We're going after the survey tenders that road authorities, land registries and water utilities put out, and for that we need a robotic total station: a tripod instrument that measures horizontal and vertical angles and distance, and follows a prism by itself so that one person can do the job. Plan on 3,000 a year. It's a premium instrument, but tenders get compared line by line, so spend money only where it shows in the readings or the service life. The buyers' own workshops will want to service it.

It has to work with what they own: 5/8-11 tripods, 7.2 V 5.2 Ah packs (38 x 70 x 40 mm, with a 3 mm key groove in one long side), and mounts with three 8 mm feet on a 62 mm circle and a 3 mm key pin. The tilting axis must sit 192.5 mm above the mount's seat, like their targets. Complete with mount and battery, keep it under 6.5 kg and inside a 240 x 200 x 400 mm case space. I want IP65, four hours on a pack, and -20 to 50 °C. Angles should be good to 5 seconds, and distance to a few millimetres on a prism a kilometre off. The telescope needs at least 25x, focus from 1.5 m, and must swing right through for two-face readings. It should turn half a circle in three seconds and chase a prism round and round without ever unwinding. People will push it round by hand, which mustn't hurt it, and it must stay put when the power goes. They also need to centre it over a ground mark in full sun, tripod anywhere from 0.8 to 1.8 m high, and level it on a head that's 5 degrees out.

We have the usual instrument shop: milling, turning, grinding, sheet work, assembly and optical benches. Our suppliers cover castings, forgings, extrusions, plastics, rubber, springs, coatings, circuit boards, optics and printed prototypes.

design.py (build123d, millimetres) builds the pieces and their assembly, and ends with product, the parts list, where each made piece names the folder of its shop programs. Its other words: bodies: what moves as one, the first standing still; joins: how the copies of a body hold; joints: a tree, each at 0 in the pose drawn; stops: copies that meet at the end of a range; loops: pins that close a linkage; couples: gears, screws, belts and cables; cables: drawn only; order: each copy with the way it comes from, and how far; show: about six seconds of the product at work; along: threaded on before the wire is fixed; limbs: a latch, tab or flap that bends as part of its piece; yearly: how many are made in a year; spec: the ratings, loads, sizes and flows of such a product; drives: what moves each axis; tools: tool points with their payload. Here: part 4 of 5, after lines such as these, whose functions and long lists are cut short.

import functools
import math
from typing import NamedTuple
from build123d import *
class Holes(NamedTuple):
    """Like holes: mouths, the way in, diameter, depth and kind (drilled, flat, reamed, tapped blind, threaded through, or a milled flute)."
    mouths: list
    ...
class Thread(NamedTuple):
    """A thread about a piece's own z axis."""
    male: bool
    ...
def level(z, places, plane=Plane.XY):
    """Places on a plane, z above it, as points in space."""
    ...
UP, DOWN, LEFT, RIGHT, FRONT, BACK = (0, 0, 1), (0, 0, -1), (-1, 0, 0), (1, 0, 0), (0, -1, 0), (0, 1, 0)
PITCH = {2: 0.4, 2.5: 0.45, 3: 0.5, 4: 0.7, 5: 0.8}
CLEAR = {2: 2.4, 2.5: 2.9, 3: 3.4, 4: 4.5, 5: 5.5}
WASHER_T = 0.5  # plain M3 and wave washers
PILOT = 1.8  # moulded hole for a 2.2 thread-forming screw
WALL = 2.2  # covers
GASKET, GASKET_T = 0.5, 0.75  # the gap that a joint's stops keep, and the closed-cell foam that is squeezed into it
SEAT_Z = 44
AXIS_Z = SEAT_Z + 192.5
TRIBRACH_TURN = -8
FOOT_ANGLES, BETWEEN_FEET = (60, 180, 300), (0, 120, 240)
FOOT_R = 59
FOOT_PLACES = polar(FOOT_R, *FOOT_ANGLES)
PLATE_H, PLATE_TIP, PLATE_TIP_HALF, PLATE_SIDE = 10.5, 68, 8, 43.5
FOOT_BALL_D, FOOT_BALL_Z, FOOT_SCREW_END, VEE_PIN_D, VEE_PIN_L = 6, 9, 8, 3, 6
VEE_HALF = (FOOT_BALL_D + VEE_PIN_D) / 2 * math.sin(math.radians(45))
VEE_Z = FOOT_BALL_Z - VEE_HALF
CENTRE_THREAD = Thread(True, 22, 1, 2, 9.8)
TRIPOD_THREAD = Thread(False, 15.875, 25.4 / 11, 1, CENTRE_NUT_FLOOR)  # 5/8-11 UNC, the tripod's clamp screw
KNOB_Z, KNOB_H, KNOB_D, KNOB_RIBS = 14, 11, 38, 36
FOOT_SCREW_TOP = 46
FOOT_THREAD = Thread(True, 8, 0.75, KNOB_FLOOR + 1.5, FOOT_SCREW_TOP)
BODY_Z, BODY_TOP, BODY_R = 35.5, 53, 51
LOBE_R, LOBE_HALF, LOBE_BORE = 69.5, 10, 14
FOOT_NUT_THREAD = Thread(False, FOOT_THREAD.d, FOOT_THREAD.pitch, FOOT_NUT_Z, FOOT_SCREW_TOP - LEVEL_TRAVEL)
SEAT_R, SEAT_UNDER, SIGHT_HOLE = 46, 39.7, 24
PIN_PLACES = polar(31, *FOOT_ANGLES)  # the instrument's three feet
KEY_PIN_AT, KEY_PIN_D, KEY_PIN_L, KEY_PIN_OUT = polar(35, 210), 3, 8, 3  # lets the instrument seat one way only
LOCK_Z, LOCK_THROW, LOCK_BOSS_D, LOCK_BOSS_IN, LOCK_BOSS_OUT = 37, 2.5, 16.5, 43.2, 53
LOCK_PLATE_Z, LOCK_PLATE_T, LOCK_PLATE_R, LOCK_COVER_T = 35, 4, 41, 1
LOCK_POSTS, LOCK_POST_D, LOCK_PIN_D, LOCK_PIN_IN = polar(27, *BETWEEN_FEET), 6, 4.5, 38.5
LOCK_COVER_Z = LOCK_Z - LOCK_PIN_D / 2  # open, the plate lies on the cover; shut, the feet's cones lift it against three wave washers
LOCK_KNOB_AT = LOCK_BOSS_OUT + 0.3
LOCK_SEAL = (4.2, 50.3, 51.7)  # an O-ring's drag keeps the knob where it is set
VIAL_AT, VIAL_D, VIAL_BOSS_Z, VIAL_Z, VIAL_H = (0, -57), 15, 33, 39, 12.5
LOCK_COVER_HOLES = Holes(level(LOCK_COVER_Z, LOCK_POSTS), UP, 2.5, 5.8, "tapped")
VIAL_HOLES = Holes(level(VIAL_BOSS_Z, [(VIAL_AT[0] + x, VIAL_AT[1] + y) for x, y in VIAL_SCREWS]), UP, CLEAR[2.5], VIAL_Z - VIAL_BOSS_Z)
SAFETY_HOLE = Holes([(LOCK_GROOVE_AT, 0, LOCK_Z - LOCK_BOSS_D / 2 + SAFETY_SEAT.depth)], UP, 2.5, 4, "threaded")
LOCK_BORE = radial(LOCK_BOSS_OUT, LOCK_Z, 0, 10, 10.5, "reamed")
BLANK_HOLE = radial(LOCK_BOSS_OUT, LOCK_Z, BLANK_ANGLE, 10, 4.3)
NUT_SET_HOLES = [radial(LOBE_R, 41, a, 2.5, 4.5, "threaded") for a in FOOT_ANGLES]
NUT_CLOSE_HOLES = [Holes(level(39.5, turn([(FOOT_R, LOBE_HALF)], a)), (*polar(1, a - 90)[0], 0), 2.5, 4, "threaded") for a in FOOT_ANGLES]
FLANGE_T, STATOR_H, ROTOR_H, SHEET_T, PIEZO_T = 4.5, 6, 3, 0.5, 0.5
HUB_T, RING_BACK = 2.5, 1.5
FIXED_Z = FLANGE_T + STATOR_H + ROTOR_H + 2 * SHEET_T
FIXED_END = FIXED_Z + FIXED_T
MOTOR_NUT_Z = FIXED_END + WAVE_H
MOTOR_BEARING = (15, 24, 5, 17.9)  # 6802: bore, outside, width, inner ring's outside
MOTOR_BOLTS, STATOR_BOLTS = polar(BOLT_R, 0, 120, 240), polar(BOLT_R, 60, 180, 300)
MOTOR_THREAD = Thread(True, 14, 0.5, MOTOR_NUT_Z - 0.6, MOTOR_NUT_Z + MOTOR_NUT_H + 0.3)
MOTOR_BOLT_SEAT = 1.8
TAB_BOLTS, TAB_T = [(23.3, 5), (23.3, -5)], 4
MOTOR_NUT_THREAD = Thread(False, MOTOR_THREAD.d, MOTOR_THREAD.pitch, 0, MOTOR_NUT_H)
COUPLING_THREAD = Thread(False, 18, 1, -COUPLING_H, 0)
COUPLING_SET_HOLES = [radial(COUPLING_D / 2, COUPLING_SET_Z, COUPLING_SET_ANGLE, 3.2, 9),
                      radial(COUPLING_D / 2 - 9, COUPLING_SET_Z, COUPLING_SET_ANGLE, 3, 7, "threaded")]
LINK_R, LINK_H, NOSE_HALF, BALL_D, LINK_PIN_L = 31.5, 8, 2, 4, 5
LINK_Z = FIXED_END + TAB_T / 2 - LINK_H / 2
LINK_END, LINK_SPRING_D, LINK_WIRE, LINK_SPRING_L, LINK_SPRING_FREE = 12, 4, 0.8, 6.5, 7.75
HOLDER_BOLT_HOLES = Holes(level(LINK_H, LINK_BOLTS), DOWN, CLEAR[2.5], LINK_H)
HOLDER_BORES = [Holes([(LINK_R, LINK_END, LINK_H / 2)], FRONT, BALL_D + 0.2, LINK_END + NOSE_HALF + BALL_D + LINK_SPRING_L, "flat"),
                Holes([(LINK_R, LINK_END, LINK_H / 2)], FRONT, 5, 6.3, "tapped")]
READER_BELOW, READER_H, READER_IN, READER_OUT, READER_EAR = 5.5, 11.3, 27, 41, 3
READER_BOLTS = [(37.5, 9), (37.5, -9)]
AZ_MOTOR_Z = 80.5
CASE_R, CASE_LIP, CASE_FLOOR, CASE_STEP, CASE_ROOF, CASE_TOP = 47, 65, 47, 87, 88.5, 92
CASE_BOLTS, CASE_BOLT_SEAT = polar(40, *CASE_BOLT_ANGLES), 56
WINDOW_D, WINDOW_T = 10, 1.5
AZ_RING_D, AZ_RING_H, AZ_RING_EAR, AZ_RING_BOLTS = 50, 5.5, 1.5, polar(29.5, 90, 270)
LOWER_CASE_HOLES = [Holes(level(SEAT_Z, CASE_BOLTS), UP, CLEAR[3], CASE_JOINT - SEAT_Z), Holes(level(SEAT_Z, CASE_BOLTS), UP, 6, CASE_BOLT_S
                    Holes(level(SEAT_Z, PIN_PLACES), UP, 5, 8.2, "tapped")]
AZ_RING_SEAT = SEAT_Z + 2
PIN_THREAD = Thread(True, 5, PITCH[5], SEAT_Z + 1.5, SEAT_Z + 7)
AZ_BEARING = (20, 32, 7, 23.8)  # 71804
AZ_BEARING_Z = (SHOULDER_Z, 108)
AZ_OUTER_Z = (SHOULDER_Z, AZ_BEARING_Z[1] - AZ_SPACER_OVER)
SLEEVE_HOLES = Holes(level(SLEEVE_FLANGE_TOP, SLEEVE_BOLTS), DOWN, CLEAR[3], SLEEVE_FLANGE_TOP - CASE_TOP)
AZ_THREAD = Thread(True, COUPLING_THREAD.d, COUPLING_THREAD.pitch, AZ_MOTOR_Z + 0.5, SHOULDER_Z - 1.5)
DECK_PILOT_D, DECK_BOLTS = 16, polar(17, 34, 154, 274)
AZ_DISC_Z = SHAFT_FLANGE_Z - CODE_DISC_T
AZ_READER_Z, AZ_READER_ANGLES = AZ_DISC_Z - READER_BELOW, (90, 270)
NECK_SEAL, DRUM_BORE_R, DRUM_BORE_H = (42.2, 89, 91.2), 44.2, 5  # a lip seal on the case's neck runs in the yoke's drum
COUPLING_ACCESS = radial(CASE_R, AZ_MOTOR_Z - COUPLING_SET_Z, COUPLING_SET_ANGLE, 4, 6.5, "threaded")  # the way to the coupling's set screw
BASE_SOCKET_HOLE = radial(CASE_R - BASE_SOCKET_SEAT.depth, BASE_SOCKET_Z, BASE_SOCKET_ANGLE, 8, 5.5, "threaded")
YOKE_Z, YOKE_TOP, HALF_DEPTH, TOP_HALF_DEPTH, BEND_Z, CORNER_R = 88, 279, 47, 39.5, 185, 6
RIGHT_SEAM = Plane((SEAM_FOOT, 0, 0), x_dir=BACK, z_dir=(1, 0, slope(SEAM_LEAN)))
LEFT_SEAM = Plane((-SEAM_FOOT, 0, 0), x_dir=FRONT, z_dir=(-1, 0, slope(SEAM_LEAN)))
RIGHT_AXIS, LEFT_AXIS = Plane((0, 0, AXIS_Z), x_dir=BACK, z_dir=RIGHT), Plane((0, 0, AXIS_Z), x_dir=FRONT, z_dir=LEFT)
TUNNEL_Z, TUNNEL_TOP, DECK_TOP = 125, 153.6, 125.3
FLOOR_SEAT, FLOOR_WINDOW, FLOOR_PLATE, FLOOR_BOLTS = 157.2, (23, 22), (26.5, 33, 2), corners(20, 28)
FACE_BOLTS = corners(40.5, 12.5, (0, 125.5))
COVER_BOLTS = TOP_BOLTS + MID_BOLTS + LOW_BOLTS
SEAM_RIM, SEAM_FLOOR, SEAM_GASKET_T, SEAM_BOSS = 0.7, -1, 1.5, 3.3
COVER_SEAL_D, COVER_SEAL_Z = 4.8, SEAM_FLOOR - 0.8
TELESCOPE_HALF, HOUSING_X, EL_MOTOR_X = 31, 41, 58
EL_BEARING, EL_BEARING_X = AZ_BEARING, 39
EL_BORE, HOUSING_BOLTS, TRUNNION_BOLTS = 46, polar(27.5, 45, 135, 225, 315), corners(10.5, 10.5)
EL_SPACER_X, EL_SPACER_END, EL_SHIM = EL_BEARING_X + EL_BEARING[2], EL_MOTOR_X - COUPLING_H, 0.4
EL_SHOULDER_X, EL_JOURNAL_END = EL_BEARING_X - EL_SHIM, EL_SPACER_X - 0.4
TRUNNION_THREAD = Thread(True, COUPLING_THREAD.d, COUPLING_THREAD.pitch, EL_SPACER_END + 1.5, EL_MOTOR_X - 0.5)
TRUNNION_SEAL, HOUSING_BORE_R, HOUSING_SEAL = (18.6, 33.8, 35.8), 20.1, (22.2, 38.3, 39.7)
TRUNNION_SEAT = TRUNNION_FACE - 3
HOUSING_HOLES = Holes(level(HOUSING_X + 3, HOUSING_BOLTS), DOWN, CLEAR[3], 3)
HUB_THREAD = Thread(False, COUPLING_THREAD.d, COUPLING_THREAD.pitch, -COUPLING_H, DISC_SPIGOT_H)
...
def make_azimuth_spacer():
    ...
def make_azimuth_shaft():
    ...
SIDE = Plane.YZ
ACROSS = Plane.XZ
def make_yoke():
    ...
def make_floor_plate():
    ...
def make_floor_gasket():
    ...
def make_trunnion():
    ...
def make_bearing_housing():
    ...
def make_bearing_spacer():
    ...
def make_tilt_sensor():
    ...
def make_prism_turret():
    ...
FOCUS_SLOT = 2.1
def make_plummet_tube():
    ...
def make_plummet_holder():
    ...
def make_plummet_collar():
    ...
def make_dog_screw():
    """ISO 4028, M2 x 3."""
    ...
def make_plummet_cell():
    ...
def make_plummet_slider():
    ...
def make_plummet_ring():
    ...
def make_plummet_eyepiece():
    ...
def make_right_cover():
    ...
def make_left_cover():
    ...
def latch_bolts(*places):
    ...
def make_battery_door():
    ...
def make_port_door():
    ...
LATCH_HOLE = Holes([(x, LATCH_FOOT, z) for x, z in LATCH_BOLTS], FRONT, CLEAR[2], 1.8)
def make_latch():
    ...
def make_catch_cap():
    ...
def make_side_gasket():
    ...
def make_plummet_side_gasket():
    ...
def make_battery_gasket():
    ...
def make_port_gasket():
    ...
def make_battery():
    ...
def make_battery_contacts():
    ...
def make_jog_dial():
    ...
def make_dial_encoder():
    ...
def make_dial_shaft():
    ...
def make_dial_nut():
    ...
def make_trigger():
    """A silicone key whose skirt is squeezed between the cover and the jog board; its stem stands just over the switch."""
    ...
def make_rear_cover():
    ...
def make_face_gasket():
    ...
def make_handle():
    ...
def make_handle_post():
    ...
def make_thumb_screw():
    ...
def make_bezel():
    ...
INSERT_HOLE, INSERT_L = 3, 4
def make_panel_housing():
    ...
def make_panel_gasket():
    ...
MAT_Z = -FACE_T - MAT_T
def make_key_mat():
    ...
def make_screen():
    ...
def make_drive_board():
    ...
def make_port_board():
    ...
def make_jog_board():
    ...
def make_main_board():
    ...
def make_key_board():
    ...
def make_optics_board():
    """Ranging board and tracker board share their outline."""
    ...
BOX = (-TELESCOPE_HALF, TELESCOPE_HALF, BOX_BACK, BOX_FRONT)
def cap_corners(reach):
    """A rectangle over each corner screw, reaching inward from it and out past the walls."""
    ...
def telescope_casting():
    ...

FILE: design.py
def make_telescope_body():
    with BuildPart() as body:
        add(telescope_casting())
        block(BOX, -BOX_HALF_H, BOX_HALF_H, mode=KEEP)
        rod(CENTRE, BARREL_D, 42, BOX_FRONT, CUT, OPTICS)
        rod(CENTRE, FOCUS_TUBE_D, 35, -BOX_BACK, CUT, EYE_END)
        for d, face, end in ((BARREL_D, BOX_FRONT, OPTICS), (FOCUS_TUBE_D, -BOX_BACK, EYE_END)):
            rod(CENTRE, d + 2 * TUBE_SEAL[0], face - TUBE_SEAL[1], face, CUT, end)
        drill(BOX_PILOT_HOLE, *BOX_SIDE_HOLES, *BOX_FACE_HOLES)
    return body.part


CAP_EDGE, CAP_STOP_D = 4.2, 5
CAP_PANEL = [(21, 53.8, CAP_Z), (17, 50.3, 49), (15, 49.9, 51), (11, 49.3, 52.2)]  # the raised field on the objective's side: half width, face and height


@functools.cache
def cap_skin(wall=0.0):
    """A telescope cover's outside, or with a wall its room: leaning ends under a dome."""
    top = (-TELESCOPE_HALF + 2.2, TELESCOPE_HALF - 2.2, BOX_BACK + 4.5, BOX_FRONT - 5.5)
    with BuildPart() as skin:
        loft([oblong(grown(BOX, -wall), BOX_R - wall, CAP_Z), oblong(grown(top, -wall), BOX_R - wall, CAP_TOP + 2)], ruled=True)
        with Locations((0, sum(SIGHT_Y) / 2, CAP_TOP + 0.6 - CAP_DOME)):
            Sphere(CAP_DOME - wall, rotation=(90, 0, 0), mode=KEEP)
        fillet(skin.faces().sort_by(Axis.Z)[-1].edges(), CAP_EDGE - wall)
    return skin.part


def cap_scallops(wall, mode=CUT):
    for box in cap_corners(2.8 + wall):
        pad(box, 2.8 + wall, CAP_TOP + 1, CAP_Z if wall else CAP_SEAT, mode=mode)


def cap_room(wall):
    with BuildPart() as room:
        add(cap_skin(wall))
        cap_scallops(wall - 0.3)
    return room.part


@functools.cache
def cap_moulding():
    with BuildPart() as room:
        add(cap_room(WALL))
        post(SIGHT_BOLTS, 4.6, CAP_TOP, CAP_TOP - 7.2, mode=CUT)
    with BuildPart() as cap:
        add(cap_skin())
        split(bisect_by=Plane.XY.offset(CAP_TOP), keep=Keep.BOTTOM)
        cap_scallops(0)
        loft([oblong((-half, half, y - 4, y), 0.8, z) for half, y, z in CAP_PANEL], ruled=True)
        add(room.part, mode=CUT)
        rod(CAP_BOLTS, CAP_STOP_D, BOX_HALF_H, CAP_Z)
        rod(CAP_BOLTS, CLEAR[2.5], BOX_HALF_H, CAP_SEAT, CUT)
        rod(SIGHT_BOLTS, PILOT, CAP_TOP - 6, CAP_TOP, CUT)
    return cap.part


GUIDE_HOLE = Holes([(0, BOX_FRONT, GUIDE_Z)], FRONT, GUIDE_D + 0.1, 7, "flat")


def make_lower_cap():
    return cap_moulding()


def make_upper_cap():
    with BuildPart() as cap:
        add(cap_moulding())
        drill(GUIDE_HOLE)
    return cap.part


def make_guide_light():
    return lathe_piece([(0, 36), (GUIDE_D / 2, 36, 0.5), (GUIDE_D / 2, 50.8, 0.4), (4.5, 50.8), (4.5, 50.3), (0, 51)])


def make_cap_gasket():
    with BuildPart() as opening:
        block(grown(BOX, -3.3), 0, GASKET_T, 2)
        for box in cap_corners(4.6):
            block(box, 0, GASKET_T, 3, CUT)
    with BuildPart() as gasket:
        block(grown(BOX, -0.1), 0, GASKET_T, BOX_R)
        add(opening.part, mode=CUT)
        rod(CAP_BOLTS, CAP_STOP_D + 0.2, 0, GASKET_T, CUT)
    return gasket.part


SIGHT_BORE_Z, SIGHT_LENS = 3.5, (3.8, 4)


def make_sight():
    with BuildPart() as sight:
        pad((-SIGHT_HALF + 0.2, SIGHT_HALF - 0.2, *SIGHT_Y), 0.8, 0, SIGHT_H)
        chamfer(rim_at(sight, SIGHT_H), 0.6)
        pad((0, SIGHT_BOLTS[0][0] + 2.7, SIGHT_Y[0] + 2, SIGHT_Y[1] - 2), 2, 0, SIGHT_FOOT, 3)
        rod(SIGHT_BOLTS, CLEAR[2], 0, SIGHT_FOOT, CUT)
        post([(0, SIGHT_BORE_Z)], 3.4, -SIGHT_Y[0] + 0.5, -SIGHT_Y[1] - 0.5, 0.7, CUT, EYE_END)
    return sight.part


def bezel_skin(wall=0.0):
    """The objective's bezel: from the box's square to the barrel's round. With a wall, the room inside it."""
    x, y = TELESCOPE_HALF - 0.8, BOX_HALF_H - 0.1
    with BuildPart() as skin:
        loft([oblong(about((0, 0), half_x - wall, half_y - wall), r - wall, z) for half_x, half_y, r, z in ((x, y, 5, 0), (x - 0.2, y - 0.1, 5, 2 - wall / 2), (27.4, 27.2, 20, 7 - wall))], ruled=True)
    return skin.part


def make_objective_bezel():
    with BuildPart() as corners_cored:
        add(bezel_skin(1.6))
        post(CENTRE, 57.6, 7, 0, 3, CUT)
    with BuildPart() as bezel:
        add(bezel_skin())
        add(corners_cored.part, mode=CUT)
        post(CENTRE, 52.2, 0, 7, mode=CUT)
    return bezel.part


def make_objective_barrel():
    return lathe_piece(BARREL, *BEAM_HOLES, *BARREL_SEATS)


def make_lens_retainer():
    return lathe_piece(RETAINER, RETAINER_NOTCHES)


def lens(d, z0, z1, back, front):
    """A lens between z0 and z1 at its rim; its faces bulge by back and front."""
    r = d / 2
    with BuildPart() as glass:
        with BuildSketch(Plane.XZ):
            with BuildLine():
                for z, bulge in ((z0, -back), (z1, front)):
                    TangentArc((0, z + bulge), (r, z), tangent=(1, 0)) if bulge else Line((0, z), (r, z))
                Line((r, z0), (r, z1))
                Line((0, z0 - back), (0, z1 + front))
            make_face()
        revolve(axis=Axis.Z)
    return glass.part


def make_objective():
    with BuildPart() as doublet:
        rod(CENTRE, 42, OBJECTIVE_Y, OBJECTIVE_Y + OBJECTIVE_T)
        add(lens(APERTURE, OBJECTIVE_Y + 1, OBJECTIVE_Y + OBJECTIVE_T, 0, 2.2))
    return doublet.part


def make_beam_window():
    """Plane glass with a knife-edge prism; its two mirrored faces look sideways and forward, and turn the beams toward the objective."""
    with BuildPart() as window:
        rod(CENTRE, 36, CARRIER_Y, CARRIER_Y + 2)
        extrude(outline([(-MIRROR_HALF, CARRIER_Y + 2), (MIRROR_HALF, CARRIER_Y + 2), (0, CARRIER_Y + 2 + MIRROR_HALF)], 0, 0, SIDE), 3, both=True)
    return window.part


SPLITTER, SECOND_SPLITTER = 18, 10
SPLITTER_Y = BARREL_IN - SPLITTER / 2
RECEIVER_Z = SPLITTER / 2 + SECOND_SPLITTER


def make_beam_splitters():
    with BuildPart() as prisms:
        block(about((0, SPLITTER_Y), SPLITTER / 2, SPLITTER / 2), -SPLITTER / 2, SPLITTER / 2)
        block(about((0, SPLITTER_Y), SECOND_SPLITTER / 2, SECOND_SPLITTER / 2), SPLITTER / 2, RECEIVER_Z)
    return prisms.part


def make_range_receiver():
    return lathe_piece([(0, 0), (4.5, 0), (4.5, 7), (5.2, 7), (5.2, 8), (0, 8)])


def make_tracking_camera():
    with BuildPart() as camera:
        rod(CENTRE, 9, 0, 5)
        block(about((0, 0), 7, 4.8), 5, 9, 1)
    return camera.part


LASER_Z, LASER_TOP, SHUTTER_Y, SHUTTER_Z = SHIELD_T + 4, SHIELD_T + 8, (35.5, 38), SHIELD_T + 11.2


def make_emitter():
    """Diode, lens and fold mirror on one foot, with a gap for a shutter. The lens puts the diode's image in the objective's focal plane, 90 back along the
    folded beam, so the objective sends it out parallel. Each is set on a collimator, within the play of its screws, and bonded."""
    with BuildPart() as emitter:
        block((-10, 10, 26.5, 33.5), SHIELD_T, SHIELD_T + 2, 2)
        block((-4, 4, 24, LASER_Y + 3.5), SHIELD_T, LASER_TOP, 1)
        block((-5, 5, SHUTTER_Y[0] - 0.2, SHUTTER_Y[1] + 0.2), SHIELD_T + 1.7, LASER_TOP, mode=CUT)
        rod(LASER_BOLTS, CLEAR[2], SHIELD_T, SHIELD_T + 2, CUT)
        rod([(0, LASER_Y)], 4, SHIELD_T, SHIELD_T + 1, CUT)
    return emitter.part


def make_shutter():
    """A stepper and, in its drum, a wheel that dims the ranging beam by degrees or turns it into the reference fibre."""
    with BuildPart() as shutter:
        rod([(0, SHUTTER_Z)], 18.4, -SHUTTER_Y[0], -SHUTTER_Y[1], at=ACROSS)
        block((-3.5, 3.5, 27.5, SHUTTER_Y[0]), LASER_TOP, 2 * SHUTTER_Z - LASER_TOP)
        rod([(0, LASER_Z)], 2.5, -SHUTTER_Y[0], -SHUTTER_Y[1], CUT, ACROSS)
    return shutter.part


SHIELD_HOLES = [Holes(level(SHIELD_T, places), DOWN, d, SHIELD_T, kind) for places, d, kind in ((SHIELD_BOLTS, CLEAR[2], "drilled"), (OPTIC_BOLTS, 4.2, "reamed"), (LASER_BOLTS, 2, "threaded"))]


def make_shield_plate():
    with BuildPart() as plate:
        block(SHIELD, 0, SHIELD_T, 3)
        block(SHIELD_WINDOW, 0, SHIELD_T, 2, CUT)
        for side in (1, -1):
            block(about((side * (SHIELD_LEAD + 2), 0), 4, 3), 0, SHIELD_T, 2, CUT)
        drill(*SHIELD_HOLES)
    return plate.part


def make_focus_tube():
    with BuildPart() as tube:
        turned(FOCUS_TUBE)
        drill(FOCUS_TUBE_HOLES, FOCUS_PIN_HOLES, *FOCUS_TUBE_SEATS)
        wall_slot(FOCUS_SLOT, FOCUS_PIN_AT, FOCUS_PIN_AT + FOCUS_TRAVEL, FOCUS_BORE / 2 - 1, FOCUS_TUBE_D / 2 + 1)
    return tube.part


def make_focus_cell():
    with BuildPart() as cell:
        turned(FOCUS_CELL)
        wall_slot(*CELL_RELIEF, -CELL_FLAT, -FOCUS_BORE / 2)
        drill(CELL_PIN_HOLE, PLUNGER_HOLES)
    return cell.part


def make_plunger():
    """Drawn as it sits, with its ball pressed in to the origin."""
    with BuildPart() as plunger:
        turned([(0, -3.9), (PLUNGER_D / 2 + 0.02, -3.9, 0.3), (PLUNGER_D / 2 + 0.02, -0.4), (0, -0.4)])
        with Locations((0, 0, -1.2)):
            Sphere(1.2)
    return plunger.part


def make_focus_slider():
    return lathe_piece(SLIDER, SLIDER_PIN_HOLE)


FOCUS_RING_FLUTES = Holes(level(63.5, flute_places(FOCUS_D, FOCUS_FLUTES, 6, 0.7)), DOWN, 6, 16, "flute")
EYEPIECE_FLUTES = Holes(level(EYEPIECE_END, flute_places(24.4, 18, 3, 0.3)), DOWN, 3, 3.3, "flute")


def make_focus_ring():
    return lathe_piece(FOCUS_RING, FOCUS_RING_FLUTES)


def make_eyepiece():
    return lathe_piece(EYEPIECE, EYEPIECE_FLUTES)


def make_eyepiece_collar():
    return lathe_piece(COLLAR)


EYE_HOLE = Holes([(EYE_X, 0, EYE_SEAT)], DOWN, EYE_THREAD.d, EYE_SEAT - PLATE_AT, "threaded")
PLATE_PIN_HOLE, PLATE_SLOT = Holes(level(PLATE_AT, PLATE_PINS[:1]), UP, 2, 1.8, "flat"), 2.02


def eyepiece_plate_casting():
    with BuildPart() as plate:
        post(CENTRE, PLATE_D - 0.2, PLATE_AT, PLATE_FACE, 2)
        chamfer(rim_at(plate, PLATE_FACE), 0.4)
        for y in (23, -23):  # finger tabs
            pad(about((5, y), 5.3, 1.6), 0.8, PLATE_FACE, PLATE_FACE + 3.5, 8)
        post(PLATE_BOLTS, 4.3, PLATE_FACE, PLATE_FACE - 1.2, 4, CUT)
        post([(EYE_X, 0)], COLLAR_BORE - 0.1, PLATE_FACE, EYE_SEAT, 5)  # the collar's spigot
        post([(EYE_X, 0)], 10.4, PLATE_AT, EYE_SEAT, 4, CUT)
        inner, outer, floor = PLATE_GROOVE
        turned([(inner - 0.1, PLATE_AT), (outer + 0.1, PLATE_AT), (outer, floor), (inner, floor)], CUT)
    return plate.part


PLATE_BOLT_HOLES = Holes(level(PLATE_FACE - 1.2, PLATE_BOLTS), DOWN, CLEAR[2], PLATE_FACE - 1.2 - PLATE_AT)


def make_eyepiece_plate():
    with BuildPart() as plate:
        add(eyepiece_plate_casting())
        drill(EYE_HOLE, PLATE_BOLT_HOLES, PLATE_PIN_HOLE)
        dowel_slot(PLATE_PINS, PLATE_SLOT, PLATE_AT, PLATE_AT + PLATE_PIN_HOLE.depth)
    return plate.part


def make_plate_seal():
    """A low-drag seal whose lip is drawn a little into the focus ring's face."""
    inner, outer, floor = PLATE_GROOVE
    heel, face = floor - 0.5, FOCUS_THREAD.z1 - 0.08
    return lathe_piece([(inner, floor), (inner, heel), (outer - 0.5, face), (outer - 0.1, face), (inner + 0.6, heel), (outer, heel), (outer, floor)])


def make_erecting_prism():
    with BuildPart() as prism:
        block((EYE_X - 2.3, 2.8, -2.8, 2.8), PLATE_AT - 13, PLATE_AT)
        rod([(EYE_X, 0)], 4.5, PLATE_AT, PLATE_AT + 0.8)
    return prism.part


# ======== standard parts ========

HEADS = {"ISO4762": {2: (3.8, 2), 2.5: (4.5, 2.5), 3: (5.5, 3), 4: (7, 4)}, "ISO7045": {2: (4, 1.6), 2.5: (5, 2.1), 3: (5.6, 2.4)},
         "ISO7380": {2.5: (4.7, 1.4), 3: (5.7, 1.65), 4: (7.6, 2.2)}, "TAPPING": {2.2: (4.2, 1.8)}, "ISO1207": {3: (5.5, 2)}}


@functools.cache
def screw(name):
    """A screw by its name in the catalogue, such as ISO4762 M3x8."""
    standard, size = name.split()[:2]
    d, length = map(float, size.lstrip("M").split("x"))
    tip = [(0, -length), (d / 2, -length, 0.12 * d)] if standard != "TAPPING" else [(0, -length), (0.2, -length), (d / 2, 0.8 * d - length)]
    with BuildPart() as piece:
        if standard == "ISO4026":
            turned([*tip, (d / 2, 0), (0, 0)])
            top = 0
        elif standard == "ISO10642":
            turned([*tip, (d / 2, -0.62 * d), (1.12 * d, 0), (0, 0)])
            top = 0
        else:
            across, top = HEADS[standard][d]
            edge = 0.1 * top if standard in ("ISO4762", "ISO1207") else 0.55 * top
            turned([*tip, (d / 2, 0), (across / 2, 0), (across / 2, top, edge), (0, top)])
        with BuildSketch(Plane.XY.offset(top)):
            if standard in ("ISO7045", "TAPPING"):
                Rectangle(d, 0.25 * d)
                Rectangle(0.25 * d, d)
            elif standard == "ISO1207":
                Rectangle(2 * d, 0.8)
            else:
                RegularPolygon((0.38 if standard == "ISO4762" else 0.26) * d, 6, major_radius=False)
        extrude(amount=-0.35 * d, mode=CUT)
    return piece.part


def inner_ring(bearing):
    return ring(bearing[3], bearing[0], 0, bearing[2])


def outer_ring(bearing):
    return ring(bearing[1], bearing[3] + 0.2, 0, bearing[2])


def o_ring(bore, cord):
    with BuildPart() as seal:
        Torus((bore + cord) / 2, cord / 2)
    return seal.part


def seated_o_ring(rim, root, z0, z1, cord=1):
    """An O-ring in the middle of its gland."""
    return Pos(0, 0, (z0 + z1) / 2) * o_ring(rim + root - cord, cord)


def dowel(d, length):
    return lathe_piece([(0, 0), (d / 2, 0, 0.2), (d / 2, length, 0.2), (0, length)])


def make_hinge_pin():
    """Its grooves swell one end."""
    return lathe_piece([(0, 0), (1.04, 0, 0.2), (1.04, 5), (1, HINGE_PIN_L / 2), (1, HINGE_PIN_L, 0.2), (0, HINGE_PIN_L)])


def steel_ball(d):
    with BuildPart() as ball:
        Sphere(d / 2)
    return ball.part


# ======== where everything stands ========

# Thread locker goes on the screws, ring nuts and set screws of the axes, and thread sealant on those that pass a sealed wall
SCREWS = {
    "Stop screw": "ISO7380 M4x6", "Nut set screw": "ISO4026 M2.5x3", "Lock cover screw": "ISO7045 M2.5x6", "Safety screw": "ISO4026 M2.5x4", "Access plug": "ISO4026 M4x5",
    "Case screw": "ISO4762 M3x10", "Sleeve screw": "ISO4762 M3x8", "Slip ring screw": "ISO7045 M2x6", "Read head screw": "ISO4762 M2x6",
    "Coupling set screw": "ISO4026 M3x4", "Motor screw": "ISO4762 M2.5x6", "Stator screw": "ISO7380 M2.5x6", "Tab screw": "ISO4762 M2x8",
    "Holder screw": "ISO4762 M2.5x12", "Link set screw": "ISO4026 M5x5", "Deck screw": "ISO4762 M4x8", "Turret screw": "ISO7045 M2x5", "Floor screw": "ISO10642 M2x6",
    "Trunnion screw": "ISO4762 M3x8", "Housing screw": "ISO4762 M3x8", "Tilt sensor screw": "ISO4762 M2.5x6", "Board screw": "ISO7045 M2.5x6", "Capsule screw": "ISO7045 M2x5",
    "Cover screw": "ISO4762 M2.5x10", "Face screw": "ISO7380 M3x8", "Plug screw": "ISO1207 M3x4 slotted cheese head screw", "Bezel screw": "ISO4762 M2x8", "Panel board screw": "TAPPING 2.2x6.5",
    "Jog board screw": "TAPPING 2.2x6.5", "Latch screw": "TAPPING 2.2x6.5", "Cap screw": "ISO4762 M2.5x10", "Sight screw": "TAPPING 2.2x6.5", "Shield screw": "ISO7045 M2x5",
    "Optics board screw": "ISO7045 M2.5x6", "Laser screw": "ISO7045 M2x4", "Tube set screw": "ISO4026 M3x4", "Plate screw": "ISO7045 M2x6",
    "Reticle screw": "ISO4026 M2x3", "Plummet holder screw": "ISO4762 M3x12", "Plummet clamp screw": "ISO4762 M2.5x16",
}

WORLD = Location()
TRIBRACH = Rot(0, 0, TRIBRACH_TURN)
FLIP = Rot(180, 0, 0)
FOOT_FRAMES = [TRIBRACH * Rot(0, 0, a) * Pos(FOOT_R, 0, 0) for a in FOOT_ANGLES]
TURRET_AT = Rot(0, 0, TURRET_TURN)
RIGHT_END, LEFT_END = RIGHT_AXIS.location, LEFT_AXIS.location
AZ_MOTOR = TRIBRACH * Pos(0, 0, AZ_MOTOR_Z) * FLIP
EL_MOTOR, EL_HUB = (end * Pos(0, 0, EL_MOTOR_X) * Rot(0, 0, EL_LINK_TURN) for end in (RIGHT_END, LEFT_END))
MOTORS = (AZ_MOTOR, EL_MOTOR)
# The azimuth motor's toothed ring turns with its shaft; the elevation motor is stacked the other way round, so that its ring stands still.
STATORS = (AZ_MOTOR * Pos(0, 0, FLANGE_T), EL_MOTOR * Pos(0, 0, FIXED_Z) * FLIP)
HOLDERS = [motor * Pos(0, 0, LINK_Z) for motor in MOTORS]
ALONG_LINK = Pos(LINK_R, 0, LINK_H / 2) * Rot(-90, 0, 0)
READERS = [TRIBRACH * Pos(0, 0, AZ_READER_Z) * Rot(0, 0, a) for a in AZ_READER_ANGLES] + [LEFT_END * Pos(0, 0, EL_READER_X) * Rot(0, 0, a) for a in EL_READER_ANGLES]
LOCK = TRIBRACH * Plane((0, 0, LOCK_Z), x_dir=BACK, z_dir=RIGHT).location
RIGHT_SIDE, LEFT_SIDE, PANEL_AT, PLUMMET_AT = RIGHT_SEAM.location, LEFT_SEAM.location, PANEL.location, PLUMMET.location
PLUMMET_GRIP = PLUMMET_AT * Pos(0, 0, PLUMMET_HOLDER_AT)
FRONT_FACE, REAR_FACE = (Plane((0, s * HALF_DEPTH, 0), x_dir=(-s, 0, 0), z_dir=(0, s, 0)).location for s in (-1, 1))
LATCHES = [LEFT_SIDE * Pos(x, y, 0) * ACROSS.location for x, y in LATCH_PLACES]
TELESCOPE = Pos(0, 0, AXIS_Z)
CAPS = (TELESCOPE, TELESCOPE * Rot(0, 180, 0))
SHIELDS = [cap * Pos(0, 0, SHIELD_Z) for cap in CAPS]
FORWARD, BACKWARD = TELESCOPE * OPTICS.location, TELESCOPE * EYE_END.location
EYE = BACKWARD * Pos(EYE_X, 0, 0)


def spread(frames, places, z=0.0, then=WORLD):
    """A location at each place of each frame."""
    return [frame * Pos(x, y, z) * then for frame in (frames if isinstance(frames, (list, tuple)) else [frames]) for x, y in places]


def seated(frames, holes, back=0.0):
    """A screw's location at each mouth, set back by what it clamps."""
    return [frame * Plane(Vector(mouth) - Vector(holes.way) * back, z_dir=-Vector(holes.way)).location
            for frame in (frames if isinstance(frames, (list, tuple)) else [frames]) for mouth in holes.mouths]


def copies(piece, places):
    return [place * piece for place in places]


def screws(name, places):
    return copies(screw(SCREWS[name]), places)


if __name__ == "__main__":
    assembly = Compound(children=[
        TRIBRACH * make_base_plate(),  # Base plate-1
        TRIBRACH * Pos(0, 0, PLATE_H) * make_spring_plate(),  # Spring plate-1
        TRIBRACH * make_centre_disc(),  # Centre disc-1
        TRIBRACH * make_centre_nut(),  # Centre nut-1
        *copies(make_foot_screw(), spread(TRIBRACH, FOOT_PLACES)),  # Foot screw
        *copies(steel_ball(FOOT_BALL_D), spread(TRIBRACH, FOOT_PLACES, FOOT_BALL_Z)),  # Foot ball
        *copies(dowel(VEE_PIN_D, VEE_PIN_L), spread(FOOT_FRAMES, [(-VEE_PIN_L / 2, s * VEE_HALF) for s in (1, -1)], VEE_Z, Rot(0, 90, 0))),  # Vee pin
        *copies(make_foot_knob(), spread(TRIBRACH, FOOT_PLACES, KNOB_Z)),  # Foot knob
        *copies(ring(9, 4.3, 0, 0.8), spread(TRIBRACH, FOOT_PLACES, FOOT_SCREW_TOP)),  # Stop washer
        *screws("Stop screw", spread(TRIBRACH, FOOT_PLACES, FOOT_SCREW_TOP + 0.8)),  # Stop screw
        TRIBRACH * make_tribrach_body(),  # Tribrach body-1
        *copies(make_foot_nut(), FOOT_FRAMES),  # Foot nut
        *screws("Nut set screw", [seated(TRIBRACH, hole, 3 + LOBE_BORE / 2 - 0.02 - face)[0] for holes, face in ((NUT_SET_HOLES, LOBE_R - FOOT_R), (NUT_CLOSE_HOLES, LOBE_HALF)) for hole in holes]),  # Nut set screw
        *copies(make_foot_cap(), spread(TRIBRACH, FOOT_PLACES, BODY_TOP)),  # Foot cap
        TRIBRACH * Pos(*VIAL_AT, VIAL_Z) * make_level_vial(),  # Circular level-1
        *copies(make_level_screw(), seated(TRIBRACH, VIAL_HOLES)),  # Level screw
        seated(TRIBRACH, BLANK_HOLE)[0] * make_blanking_cap(),  # Blanking cap-1
        *copies(ring(12, 6.4, LOCK_PLATE_Z + LOCK_PLATE_T, SEAT_UNDER), spread(TRIBRACH, LOCK_POSTS)),  # Lock washer
        TRIBRACH * Pos(0, 0, LOCK_PLATE_Z) * make_lock_plate(),  # Lock plate-1
        TRIBRACH * Pos(0, 0, LOCK_COVER_Z - LOCK_COVER_T) * make_lock_cover(),  # Lock cover-1
        *screws("Lock cover screw", seated(TRIBRACH, LOCK_COVER_HOLES, LOCK_COVER_T)),  # Lock cover screw
        LOCK * make_lock_shaft(),  # Lock shaft-1
        LOCK * seated_o_ring(LOCK_BORE.d / 2, *LOCK_SEAL),  # Lock seal-1
        LOCK * Pos(0, 0, LOCK_KNOB_AT) * make_lock_knob(),  # Lock knob-1

        *screws("Safety screw", seated(TRIBRACH, SAFETY_HOLE)),  # Safety screw

        TRIBRACH * make_lower_case(),  # Lower case-1
        *copies(make_instrument_foot(), spread(TRIBRACH, PIN_PLACES)),  # Instrument foot
        *copies(dowel(KEY_PIN_D, KEY_PIN_L), spread(TRIBRACH, KEY_PIN_AT, SEAT_Z - KEY_PIN_OUT)),  # Key pin
        Pos(0, 0, SEAT_Z + 0.2) * ring(WINDOW_D, 0, 0, WINDOW_T),  # Plummet window-1
        TRIBRACH * Pos(0, 0, CASE_FLOOR) * make_base_slip_ring_stator(),  # Base slip ring stator-1
        TRIBRACH * Pos(0, 0, CASE_FLOOR) * make_base_slip_ring_rotor(),  # Base slip ring rotor-1
        *screws("Slip ring screw", spread(TRIBRACH, AZ_RING_BOLTS, AZ_RING_SEAT, FLIP)),  # Slip ring screw
        TRIBRACH * make_upper_case(),  # Upper case-1
        Pos(0, 0, (CASE_GROOVE[0] + CASE_GROOVE[1]) / 2) * o_ring(88.6, 1),  # Case seal-1
        WORLD * lip_seal(DRUM_BORE_R, *NECK_SEAL),  # Azimuth seal-1
        *screws("Access plug", seated(TRIBRACH, COUPLING_ACCESS, -0.1)),  # Access plug
        *screws("Case screw", spread(TRIBRACH, CASE_BOLTS, CASE_BOLT_SEAT, FLIP)),  # Case screw
        seated(TRIBRACH, BASE_SOCKET_HOLE)[0] * make_base_socket(),  # Base socket-1
        TRIBRACH * make_bearing_sleeve(),  # Bearing sleeve-1
        *screws("Sleeve screw", seated(TRIBRACH, SLEEVE_HOLES)),  # Sleeve screw
        *copies(outer_ring(AZ_BEARING), [Pos(0, 0, z) for z in AZ_OUTER_Z]),  # Azimuth bearing outer
        *copies(inner_ring(AZ_BEARING), [Pos(0, 0, z) for z in AZ_BEARING_Z]),  # Azimuth bearing inner
        WORLD * make_azimuth_spacer(),  # Azimuth spacer-1
        WORLD * make_azimuth_shaft(),  # Azimuth shaft-1

        *copies(make_code_disc(), [Pos(0, 0, AZ_DISC_Z), EL_HUB]),  # Code disc
        *copies(make_read_head(), READERS),  # Read head
        *screws("Read head screw", spread(READERS, READER_BOLTS, READER_EAR)),  # Read head screw
        *copies(make_coupling_ring(), MOTORS),  # Coupling ring
        EL_HUB * make_encoder_hub(),  # Encoder hub-1
        *screws("Coupling set screw", seated([*MOTORS, EL_HUB], COUPLING_SET_HOLES[1], -2)),  # Coupling set screw
        *copies(make_motor_shaft(), MOTORS),  # Motor shaft
        *screws("Motor screw", spread(MOTORS, MOTOR_BOLTS, MOTOR_BOLT_SEAT)),  # Motor screw
        *copies(make_stator(), STATORS),  # Stator
        *copies(make_piezo_ring(), STATORS),  # Piezo ring
        *screws("Stator screw", spread(STATORS, STATOR_BOLTS, HUB_T)),  # Stator screw
        *copies(make_lining(), spread(STATORS, CENTRE, STATOR_H)),  # Lining
        *copies(make_rotor_disc(), spread(STATORS, CENTRE, STATOR_H + SHEET_T)),  # Rotor disc
        *copies(make_clutch_sheet(), spread(STATORS, CENTRE, STATOR_H + SHEET_T + ROTOR_H)),  # Clutch sheet
        *copies(make_fixed_disc(), spread(MOTORS, CENTRE, FIXED_Z)),  # Fixed disc
        *copies(outer_ring(MOTOR_BEARING), spread(MOTORS, CENTRE, FIXED_END - MOTOR_BEARING[2])),  # Motor bearing outer
        *copies(inner_ring(MOTOR_BEARING), spread(MOTORS, CENTRE, FIXED_END - MOTOR_BEARING[2])),  # Motor bearing inner
        *copies(make_wave_spring(), spread(MOTORS, CENTRE, FIXED_END)),  # Wave spring
        *copies(make_motor_nut(), spread(MOTORS, CENTRE, MOTOR_NUT_Z)),  # Motor nut
        *copies(make_link_tab(), spread(MOTORS, CENTRE, FIXED_END)),  # Link tab
        *screws("Tab screw", spread(MOTORS, TAB_BOLTS, FIXED_END + TAB_T)),  # Tab screw
        *copies(make_link_holder(), HOLDERS),  # Link holder
        *screws("Holder screw", seated(HOLDERS, HOLDER_BOLT_HOLES)),  # Holder screw
        *copies(make_link_spring(), spread([h * ALONG_LINK for h in HOLDERS], CENTRE, -NOSE_HALF - BALL_D - LINK_SPRING_L)),  # Link spring
        *copies(steel_ball(BALL_D), spread([h * ALONG_LINK for h in HOLDERS], CENTRE, -NOSE_HALF - BALL_D / 2)),  # Link ball
        *copies(dowel(BALL_D, LINK_PIN_L), spread([h * ALONG_LINK for h in HOLDERS], CENTRE, NOSE_HALF)),  # Link pin
        *screws("Link set screw", seated(HOLDERS, HOLDER_BORES[1])),  # Link set screw

        WORLD * make_yoke(),  # Yoke-1
        *screws("Deck screw", spread(WORLD, DECK_BOLTS, DECK_TOP)),  # Deck screw
        *screws("Plug screw", [seated(WORLD, hole)[0] for hole in YOKE_PLUG_HOLES[1::2]]),  # Plug screw
        Pos(0, 0, FLOOR_SEAT - GASKET) * make_floor_gasket(),  # Floor gasket-1
        Pos(0, 0, FLOOR_SEAT) * make_floor_plate(),  # Floor plate-1
        *screws("Floor screw", seated(WORLD, FLOOR_HOLES, FLOOR_PLATE[2] - 0.06)),  # Floor screw
        TURRET_AT * make_prism_turret(),  # Prism turret-1
        *screws("Turret screw", seated(TURRET_AT, TURRET_HOLES[0])),  # Turret screw
        WORLD * ring(6, 0, PLUMMET_Z - 3, PLUMMET_Z + 5),  # Plummet prism-1
        PLUMMET_AT * make_plummet_tube(),  # Plummet tube-1
        PLUMMET_AT * ring(HOSE_D, PLUMMET_D, PLUMMET_STEP, HOSE_END),  # Plummet sleeve-1
        PLUMMET_AT * lens(7.5, PLUMMET_LENS_AT, PLUMMET_LENS_AT + 3, 0, 0.5),  # Plummet objective-1
        PLUMMET_AT * make_plummet_cell(),  # Plummet cell-1
        PLUMMET_AT * lens(6, PLUMMET_CELL[-1][1], PLUMMET_CELL[-1][1] + 1.5, 0, 0.3),  # Plummet lens-1
        PLUMMET_AT * make_plummet_slider(),  # Plummet slider-1
        PLUMMET_AT * Pos(2.8, 0, PLUMMET_PIN_AT) * Rot(0, 90, 0) * dowel(2, 6),  # Plummet pin-1
        PLUMMET_AT * ring(RETICLE_D, 0, RETICLE_AT, RETICLE_AT + RETICLE_T),  # Plummet reticle-1
        *screws("Reticle screw", [seated(PLUMMET_AT, hole, RETICLE_D / 2 + 3 - 7)[0] for hole in RETICLE_HOLES]),  # Reticle screw
        *(PLUMMET_AT * seated_o_ring(PLUMMET_RING_BORE_R, *gland) for gland in PLUMMET_RING_SEALS),  # Plummet ring seal
        PLUMMET_AT * make_plummet_ring(),  # Plummet ring-1
        PLUMMET_AT * make_plummet_collar(),  # Plummet collar-1
        PLUMMET_AT * seated_o_ring(PLUMMET_EYE[0][0], *DIOPTRE_SEAL),  # Dioptre seal-1
        PLUMMET_AT * make_plummet_eyepiece(),  # Plummet eyepiece-1
        seated(PLUMMET_AT, PLUMMET_STOP_HOLE, -0.7)[0] * make_dog_screw(),  # Dioptre stop screw-1
        PLUMMET_AT * lens(8, PLUMMET_OCULAR_AT, PLUMMET_OCULAR_AT + 2.3, 0, 0.6),  # Plummet ocular-1
        PLUMMET_GRIP * make_plummet_holder(),  # Plummet holder-1
        *screws("Plummet holder screw", seated(PLUMMET_GRIP, PLUMMET_HOLDER_HOLES[1])),  # Plummet holder screw
        *screws("Plummet clamp screw", seated(PLUMMET_GRIP, PLUMMET_CLAMP_HOLES[0])),  # Plummet clamp screw

        *copies(make_trunnion(), (RIGHT_END, LEFT_END)),  # Trunnion
        *copies(lip_seal(HOUSING_BORE_R, *TRUNNION_SEAL), (RIGHT_END, LEFT_END)),  # Trunnion seal
        *screws("Trunnion screw", spread((RIGHT_END, LEFT_END), TRUNNION_BOLTS, TRUNNION_SEAT)),  # Trunnion screw
        *copies(make_bearing_housing(), (RIGHT_END, LEFT_END)),  # Bearing housing
        *copies(seated_o_ring(EL_BORE / 2, *HOUSING_SEAL), (RIGHT_END, LEFT_END)),  # Housing seal
        *copies(outer_ring(EL_BEARING), spread((RIGHT_END, LEFT_END), CENTRE, EL_BEARING_X)),  # Trunnion bearing outer
        *copies(inner_ring(EL_BEARING), spread((RIGHT_END, LEFT_END), CENTRE, EL_BEARING_X)),  # Trunnion bearing inner
        RIGHT_END * Pos(0, 0, EL_SPACER_X) * make_bearing_spacer(),  # Bearing spacer-1
        *copies(ring(23.5, 20.1, EL_SHOULDER_X, EL_BEARING_X), (RIGHT_END, LEFT_END)),  # Bearing shim
        *screws("Housing screw", seated((RIGHT_END, LEFT_END), HOUSING_HOLES)),  # Housing screw
        LEFT_END * make_capsule_stator(),  # Telescope slip ring stator-1
        LEFT_END * make_capsule_rotor(),  # Telescope slip ring rotor-1
        *screws("Capsule screw", spread(LEFT_END, CAPSULE_BOLTS, PORT_X + BOARD_T)),  # Capsule screw
        RIGHT_END * Pos(0, 0, HOUSING_X) * make_tilt_sensor(),  # Tilt sensor-1
        *copies(dowel(2, 6), spread(RIGHT_END, TILT_PINS, HOUSING_X - TILT_PIN_HOLES.depth)),  # Tilt sensor pin
        *screws("Tilt sensor screw", spread(RIGHT_END, TILT_BOLTS, HOUSING_X + 2)),  # Tilt sensor screw
        RIGHT_END * Pos(0, 0, DRIVE_X) * make_drive_board(),  # Drive board-1
        LEFT_END * Pos(0, 0, PORT_X) * make_port_board(),  # Port board-1
        *screws("Board screw", spread(RIGHT_END, DRIVE_BOLTS, DRIVE_X + BOARD_T) + spread(LEFT_END, PORT_BOLTS, PORT_X + BOARD_T)),  # Board screw

        RIGHT_SIDE * Pos(0, 0, SEAM_FLOOR) * make_side_gasket(),  # Right gasket-1
        RIGHT_SIDE * make_right_cover(),  # Right cover-1
        RIGHT_SIDE * Pos(0, 0, JOG_Z) * make_jog_board(),  # Jog board-1
        *screws("Jog board screw", spread(RIGHT_SIDE, [JOG_BOLT], JOG_Z, FLIP)),  # Jog board screw
        *copies(make_dial_encoder(), spread(RIGHT_SIDE, DIAL_PLACES)),  # Dial encoder
        *copies(make_dial_shaft(), spread(RIGHT_SIDE, DIAL_PLACES)),  # Dial encoder shaft
        *copies(make_dial_nut(), spread(RIGHT_SIDE, DIAL_PLACES, DIAL_FACE)),  # Dial nut
        *copies(make_jog_dial(), spread(RIGHT_SIDE, DIAL_PLACES, DIAL_Z)),  # Jog dial
        RIGHT_SIDE * make_trigger(),  # Trigger-1
        LEFT_SIDE * Pos(0, 0, SEAM_FLOOR) * make_plummet_side_gasket(),  # Left gasket-1
        LEFT_SIDE * make_left_cover(),  # Left cover-1
        *copies(o_ring(2.5, 1), spread((RIGHT_SIDE, LEFT_SIDE), COVER_BOLTS, (SEAM_FLOOR + COVER_SEAL_Z) / 2)),  # Cover screw seal
        *screws("Cover screw", spread((RIGHT_SIDE, LEFT_SIDE), COVER_BOLTS, COVER_SEAT)),  # Cover screw
        *copies(make_catch_cap(), spread(LEFT_SIDE, [(x + CATCH_AT, y) for x, y in LATCH_PLACES], SHOULDER - WALL, FLIP)),  # Catch cap
        LEFT_SIDE * make_battery_contacts(),  # Battery contacts-1
        LEFT_SIDE * make_battery(),  # Battery-1
        LEFT_SIDE * Pos(0, 0, SHOULDER) * make_battery_gasket(),  # Battery gasket-1
        LEFT_SIDE * Pos(0, 0, SHOULDER) * make_port_gasket(),  # Port gasket-1
        LEFT_SIDE * make_battery_door(),  # Battery door-1
        LEFT_SIDE * make_port_door(),  # Port door-1
        *copies(make_hinge_pin(), [LEFT_SIDE * Pos(HINGE_X, y + s * HINGE_PIN_L / 2, HINGE_Z) * Rot(90 * s, 0, 0) for y, s in ((BATTERY_HINGE, -1), (PORT_HINGE, 1))]),  # Hinge pin
        *copies(make_latch(), LATCHES),  # Latch
        *screws("Latch screw", spread(LEFT_SIDE, latch_bolts(*LATCH_PLACES), LATCH_FOOT - LATCH_HOLE.depth, FLIP)),  # Latch screw

        *copies(make_face_gasket(), (FRONT_FACE, REAR_FACE)),  # Face gasket
        *copies(ring(7, 3.2, 0, WASHER_T), spread((FRONT_FACE, REAR_FACE), FACE_BOLTS) + spread(FRONT_FACE, FACE_BOLTS, GASKET + WALL)),  # Face washer
        REAR_FACE * Pos(0, 0, GASKET) * make_rear_cover(),  # Rear cover-1
        PANEL_AT * make_panel_housing(),  # Panel housing-1
        *screws("Face screw", spread(FRONT_FACE, FACE_BOLTS, GASKET + WALL + WASHER_T) + spread(REAR_FACE, FACE_BOLTS, GASKET + 2.5)),  # Face screw
        *copies(ring(3, 2, -INSERT_L, 0), spread(PANEL_AT, PANEL_BOLTS, PANEL_JOINT)),  # Insert
        PANEL_AT * Pos(0, 0, MAIN_Z) * Rot(0, 180, 0) * make_main_board(),  # Main board-1
        PANEL_AT * Pos(0, 0, KEY_BOARD_Z) * make_key_board(),  # Key board-1
        *screws("Panel board screw", spread(PANEL_AT, MAIN_BOLTS, MAIN_Z) + spread(PANEL_AT, KEY_BOLTS, MAT_Z)),  # Panel board screw
        PANEL_AT * make_key_mat(),  # Key mat-1
        PANEL_AT * Pos(0, 0, PANEL_JOINT) * make_panel_gasket(),  # Panel gasket-1
        PANEL_AT * make_bezel(),  # Bezel-1
        PANEL_AT * make_screen(),  # Touch screen-1
        *screws("Bezel screw", spread(PANEL_AT, PANEL_BOLTS, PANEL_BOLT_SEAT)),  # Bezel screw
        *copies(make_handle_post(), seated(WORLD, THUMB_HOLES)),  # Handle post
        Pos(0, 0, YOKE_TOP) * make_handle(),  # Handle-1
        *copies(make_thumb_screw(), seated(WORLD, THUMB_HOLES, THUMB_SEAT)),  # Thumb screw

        TELESCOPE * make_telescope_body(),  # Telescope body-1
        FORWARD * make_objective_barrel(),  # Objective barrel-1
        FORWARD * seated_o_ring(BARREL_D / 2 + TUBE_FIT + 1, BARREL_D / 2 + TUBE_FIT, BOX_FRONT - TUBE_SEAL[1], BOX_FRONT),  # Barrel seal-1
        FORWARD * make_beam_window(),  # Beam window-1
        FORWARD * make_objective(),  # Objective-1
        FORWARD * Pos(0, 0, OBJECTIVE_Y + OBJECTIVE_T) * make_lens_retainer(),  # Lens retainer-1
        FORWARD * Pos(0, 0, BOX_FRONT) * make_objective_bezel(),  # Objective bezel-1
        TELESCOPE * make_beam_splitters(),  # Beam splitters-1
        TELESCOPE * Pos(0, SPLITTER_Y, RECEIVER_Z) * make_range_receiver(),  # Range receiver-1
        TELESCOPE * Pos(0, SPLITTER_Y - SECOND_SPLITTER / 2, RECEIVER_Z - SECOND_SPLITTER / 2) * EYE_END.location * make_tracking_camera(),  # Tracking camera-1
        BACKWARD * make_focus_tube(),  # Focus tube-1
        BACKWARD * seated_o_ring(FOCUS_TUBE_D / 2 + TUBE_FIT + 1, FOCUS_TUBE_D / 2 + TUBE_FIT, -BOX_BACK - TUBE_SEAL[1], -BOX_BACK),  # Tube seal-1
        *screws("Tube set screw", [cap * Pos(0, y, d / 2 - TUBE_SEAT + 4) for cap in CAPS for y, d in zip(TUBE_SET_Y, (BARREL_D, FOCUS_TUBE_D))]),  # Tube set screw
        BACKWARD * make_focus_cell(),  # Focus cell-1
        *copies(make_plunger(), seated(BACKWARD, PLUNGER_HOLES)),  # Cell plunger
        BACKWARD * lens(18, 13.5, 17, 0, -0.8),  # Focus lens-1
        BACKWARD * make_focus_slider(),  # Focus slider-1
        BACKWARD * Pos(11, 0, FOCUS_PIN_AT) * Rot(0, 90, 0) * dowel(2, 8),  # Focus pin-1
        BACKWARD * lip_seal(FOCUS_RING_BORE_R, *FOCUS_SEAL),  # Focus seal-1
        BACKWARD * make_plate_seal(),  # Plate seal-1
        BACKWARD * make_focus_ring(),  # Focus ring-1
        BACKWARD * make_eyepiece_plate(),  # Eyepiece plate-1
        *copies(dowel(2, 5), spread(BACKWARD, PLATE_PINS, PLATE_AT - FOCUS_PIN_HOLES.depth)),  # Plate pin
        *screws("Plate screw", spread(BACKWARD, PLATE_BOLTS, PLATE_FACE - 1.2)),  # Plate screw
        BACKWARD * make_erecting_prism(),  # Erecting prism-1
        EYE * make_eyepiece(),  # Eyepiece-1
        EYE * seated_o_ring(COLLAR[3][0], *EYE_SEAL),  # Eyepiece seal-1
        EYE * make_eyepiece_collar(),  # Eyepiece collar-1
        EYE * lens(8, 64, 70, 0, 0.6),  # Ocular-1
        *copies(make_shield_plate(), SHIELDS),  # Shield plate
        *screws("Shield screw", spread(SHIELDS, SHIELD_BOLTS, SHIELD_T)),  # Shield screw
        *copies(ring(4.2, 2.5, 0, STANDOFF_H), spread(SHIELDS, OPTIC_BOLTS)),  # Standoff
        SHIELDS[0] * Pos(0, 0, STANDOFF_H) * make_optics_board(),  # Tracker board-1
        SHIELDS[1] * Pos(0, 0, STANDOFF_H) * make_optics_board(),  # Ranging board-1
        *screws("Optics board screw", spread(SHIELDS, OPTIC_BOLTS, STANDOFF_H + BOARD_T)),  # Optics board screw
        SHIELDS[1] * make_emitter(),  # Laser-1
        SHIELDS[1] * make_shutter(),  # Reference shutter-1
        SHIELDS[0] * make_emitter(),  # Tracking laser-1
        *screws("Laser screw", spread(SHIELDS, LASER_BOLTS, SHIELD_T + 2)),  # Laser screw
        *copies(make_cap_gasket(), spread(CAPS, CENTRE, BOX_HALF_H)),  # Cap gasket
        CAPS[0] * make_upper_cap(),  # Upper cap-1
        CAPS[1] * make_lower_cap(),  # Lower cap-1
        FORWARD * Pos(0, -GUIDE_Z, 0) * make_guide_light(),  # Guide light-1
        *screws("Cap screw", spread(CAPS, CAP_BOLTS, CAP_SEAT)),  # Cap screw
        *copies(make_sight(), spread(CAPS, CENTRE, CAP_TOP)),  # Sight

        *copies(lens(SIGHT_LENS[0], 0, SIGHT_LENS[1], 0, 0.3), spread(CAPS, [(0, SIGHT_Y[0] + SIGHT_LENS[1] + 0.3)], CAP_TOP + SIGHT_BORE_Z, Rot(90, 0, 0))),  # Sight lens
        *screws("Sight screw", spread(CAPS, SIGHT_BOLTS, CAP_TOP + SIGHT_FOOT)),  # Sight screw
    ])


# ======== the product ========

def n(piece, *numbers):
    """Names of copies."""
    return [f"{piece}-{k}" for k in numbers or (1,)]


def span(piece, first, last):
    return n(piece, *range(first, last + 1))


def ones(*pieces, k=1):
    return [f"{piece}-{k}" for piece in pieces]


def point(frame, *local):
    return [round(v, 3) for v in (frame * Pos(*local)).position]


def way(frame, *local):
    return [round(v, 5) for v in ((frame * Pos(*local)).position - frame.position).normalized()]


def thread(t):
    return {"male": t.male, "d": t.d, "pitch": t.pitch, "from": [0, 0, t.z0], "to": [0, 0, t.z1]}


def tapped(holes, pitch=None):
    return [{"male": False, "d": holes.d, "pitch": pitch or PITCH[holes.d], "from": list(m), "to": list(Vector(m) + Vector(holes.way) * holes.depth)} for m in holes.mouths]


def made(material, finish, *threads, **more):
    return {"material": material, "finish": finish, **({"threads": [thread(t) if isinstance(t, Thread) else t for t in threads]} if threads else {}), **more}


def unit(name, finish, grams, material, **more):
    return {"bought": name, "finish": finish, "grams": grams, "material": material, **more}


def glass(name, grams, finish="clear"):
    return unit(name, finish, grams, "glass")


def low_drag(size, grams):
    return unit(f"low-drag lip seal {size}, PTFE-coated NBR, greased, 0.05 N a mm", SEAL, grams, "rubber")


def put(names, frame=WORLD, side=UP, travel=30, **more):
    return {"put": [names] if isinstance(names, str) else names, "from": way(frame, *side), "travel": travel, **more}


def first(name):
    return {"put": [name]}


def group(name, *steps):
    return {"group": name, "steps": list(steps)}


DIE_CAST, ALUMINIUM, STAINLESS, SHEET_STEEL, BRASS, STEEL = "aluminium A380", "aluminium 6061-T6", "stainless steel 303", "stainless steel 304", "brass C360", "steel C45"
COVER, FOAM = "PC-ABS", "foam"
BLUE, GREY, DARK, SLATE = "#4a669b plastic", "#a39da0 paint", "#45474c plastic", "#7c7a85 plastic"
CHARCOAL, BLACK, BRIGHT, SEAL = "#4b4f55 paint", "#38393c paint", "stainless steel", "black rubber"

PIECES = {
    "Base plate": made(DIE_CAST, CHARCOAL, *tapped(PLATE_THREAD_HOLE, CENTRE_THREAD.pitch)),
    "Spring plate": made("stainless spring steel 301", "blackened steel", flexible=True),
    "Centre disc": made(STAINLESS, BRIGHT),
    "Centre nut": made(STAINLESS, BRIGHT, CENTRE_THREAD, TRIPOD_THREAD),
    "Foot screw": made(STAINLESS, BRIGHT, FOOT_THREAD),
    "Foot knob": made(COVER, DARK),
    "Foot nut": made(BRASS, "nickel", FOOT_NUT_THREAD),
    "Foot cap": made(COVER, DARK),
    "Tribrach body": made(DIE_CAST, CHARCOAL),
    "Blanking cap": made(COVER, DARK),
    "Lock plate": made(SHEET_STEEL, BRIGHT),
    "Lock cover": made(SHEET_STEEL, BRIGHT),
    "Lock shaft": made(STAINLESS, BRIGHT),
    "Lock knob": made(COVER, DARK),
    "Lower case": made(DIE_CAST, BLACK, *tapped(LOWER_CASE_HOLES[2])),
    "Upper case": made(DIE_CAST, BLACK),
    "Instrument foot": made(STAINLESS, BRIGHT, PIN_THREAD),
    "Bearing sleeve": made(STEEL, "steel"),
    "Azimuth shaft": made(STEEL, "steel", AZ_THREAD),
    "Azimuth spacer": made(STEEL, "steel"),
    "Coupling ring": made(ALUMINIUM, "aluminium", COUPLING_THREAD),
    "Encoder hub": made("stainless steel 430", BRIGHT, HUB_THREAD),
    "Motor shaft": made(STAINLESS, BRIGHT, MOTOR_THREAD),
    "Clutch sheet": made("PET", "#e4dfd2 plastic"),
    "Fixed disc": made(ALUMINIUM, "aluminium"),
    "Motor nut": made(BRASS, "brass", MOTOR_NUT_THREAD),
    "Link tab": made(SHEET_STEEL, BRIGHT),
    "Link holder": made(ALUMINIUM, "aluminium"),
    "Link spring": made("spring steel", "steel"),
    "Yoke": made(DIE_CAST, GREY, *tapped(THUMB_HOLES)),
    "Floor plate": made("aluminium 5052-H32", "#d2cfd0 paint"),
    "Prism turret": made(ALUMINIUM, "black anodised aluminium", *tapped(TURRET_PORT, PLUMMET_THREADS[0].pitch)),
    "Plummet tube": made(ALUMINIUM, BLACK, *PLUMMET_THREADS),
    "Plummet holder": made(ALUMINIUM, "aluminium"),
    "Plummet collar": made(ALUMINIUM, BLACK, PLUMMET_COLLAR_THREAD),
    "Plummet cell": made(BRASS, "brass"),
    "Plummet slider": made(BRASS, "brass", PLUMMET_SLIDER_THREAD),
    "Plummet ring": made(ALUMINIUM, CHARCOAL, PLUMMET_RING_THREAD),
    "Plummet eyepiece": made(ALUMINIUM, CHARCOAL, PLUMMET_EYE_THREAD),
    "Trunnion": made(STAINLESS, "blackened steel", TRUNNION_THREAD),
    "Bearing housing": made(STAINLESS, "blackened steel"),
    "Bearing spacer": made(STAINLESS, BRIGHT),
    "Floor gasket": made(FOAM, SEAL),
    "Right gasket": made(FOAM, SEAL),
    "Left gasket": made(FOAM, SEAL),
    "Battery gasket": made(FOAM, SEAL),
    "Port gasket": made(FOAM, SEAL),
    "Face gasket": made(FOAM, SEAL),
    "Panel gasket": made(FOAM, SEAL),
    "Cap gasket": made(FOAM, SEAL),
    "Right cover": made(COVER, BLUE),
    "Left cover": made(COVER, BLUE),
    "Catch cap": made(COVER, BLUE),
    "Battery door": made(COVER, BLUE),
    "Port door": made(COVER, BLUE),
    "Latch": made("acetal (POM)", "#63676d plastic"),
    "Jog dial": made(COVER, DARK),
    "Trigger": made("silicone", "#f0501e rubber"),
    "Rear cover": made(COVER, SLATE),
    "Panel housing": made(COVER, SLATE),
    "Bezel": made(COVER, SLATE),
    "Key mat": made("silicone", "#dcdce0 rubber"),
    "Handle": made("PA6-GF30", "#4e4e53 plastic"),
    "Handle post": made(STAINLESS, BRIGHT, POST_THREAD, *tapped(POST_HOLE)),
    "Thumb screw": made(STAINLESS, "blackened steel", THUMB_THREAD),
    "Telescope body": made(DIE_CAST, "#605f5e paint"),
    "Objective barrel": made(BRASS, "#26272a paint", BARREL_THREAD),
    "Lens retainer": made(BRASS, "nickel", RETAINER_THREAD),
    "Objective bezel": made(COVER, "#605f5e plastic"),
    "Focus tube": made(ALUMINIUM, "black anodised aluminium"),
    "Focus cell": made(BRASS, "brass"),
    "Focus slider": made(BRASS, "brass", SLIDER_THREAD),
    "Focus ring": made(ALUMINIUM, "#54575e paint", FOCUS_THREAD),
    "Eyepiece plate": made(DIE_CAST, "#585a61 paint", *tapped(EYE_HOLE, EYE_THREAD.pitch)),
    "Eyepiece": made(ALUMINIUM, CHARCOAL, EYE_THREAD),
    "Eyepiece collar": made(ALUMINIUM, "#585a61 paint"),
    "Shield plate": made("aluminium 5052-H32", "aluminium"),
    "Upper cap": made(COVER, BLUE),
    "Lower cap": made(COVER, BLUE),
    "Sight": made(COVER, "black plastic"),
    **{name: made("FR4", "green") for name in ("Drive board", "Port board", "Jog board", "Main board", "Key board", "Tracker board", "Ranging board")},
}
PIECES = {name: {"folder": name.lower().replace(" ", "_"), **piece} for name, piece in PIECES.items()}

BASE_RING, CAPSULE = "pancake slip ring with a sight bore, 8 ways, 2 A, 50 x 5.5", "capsule slip ring, 12 ways, 2 A, 12.4 across"
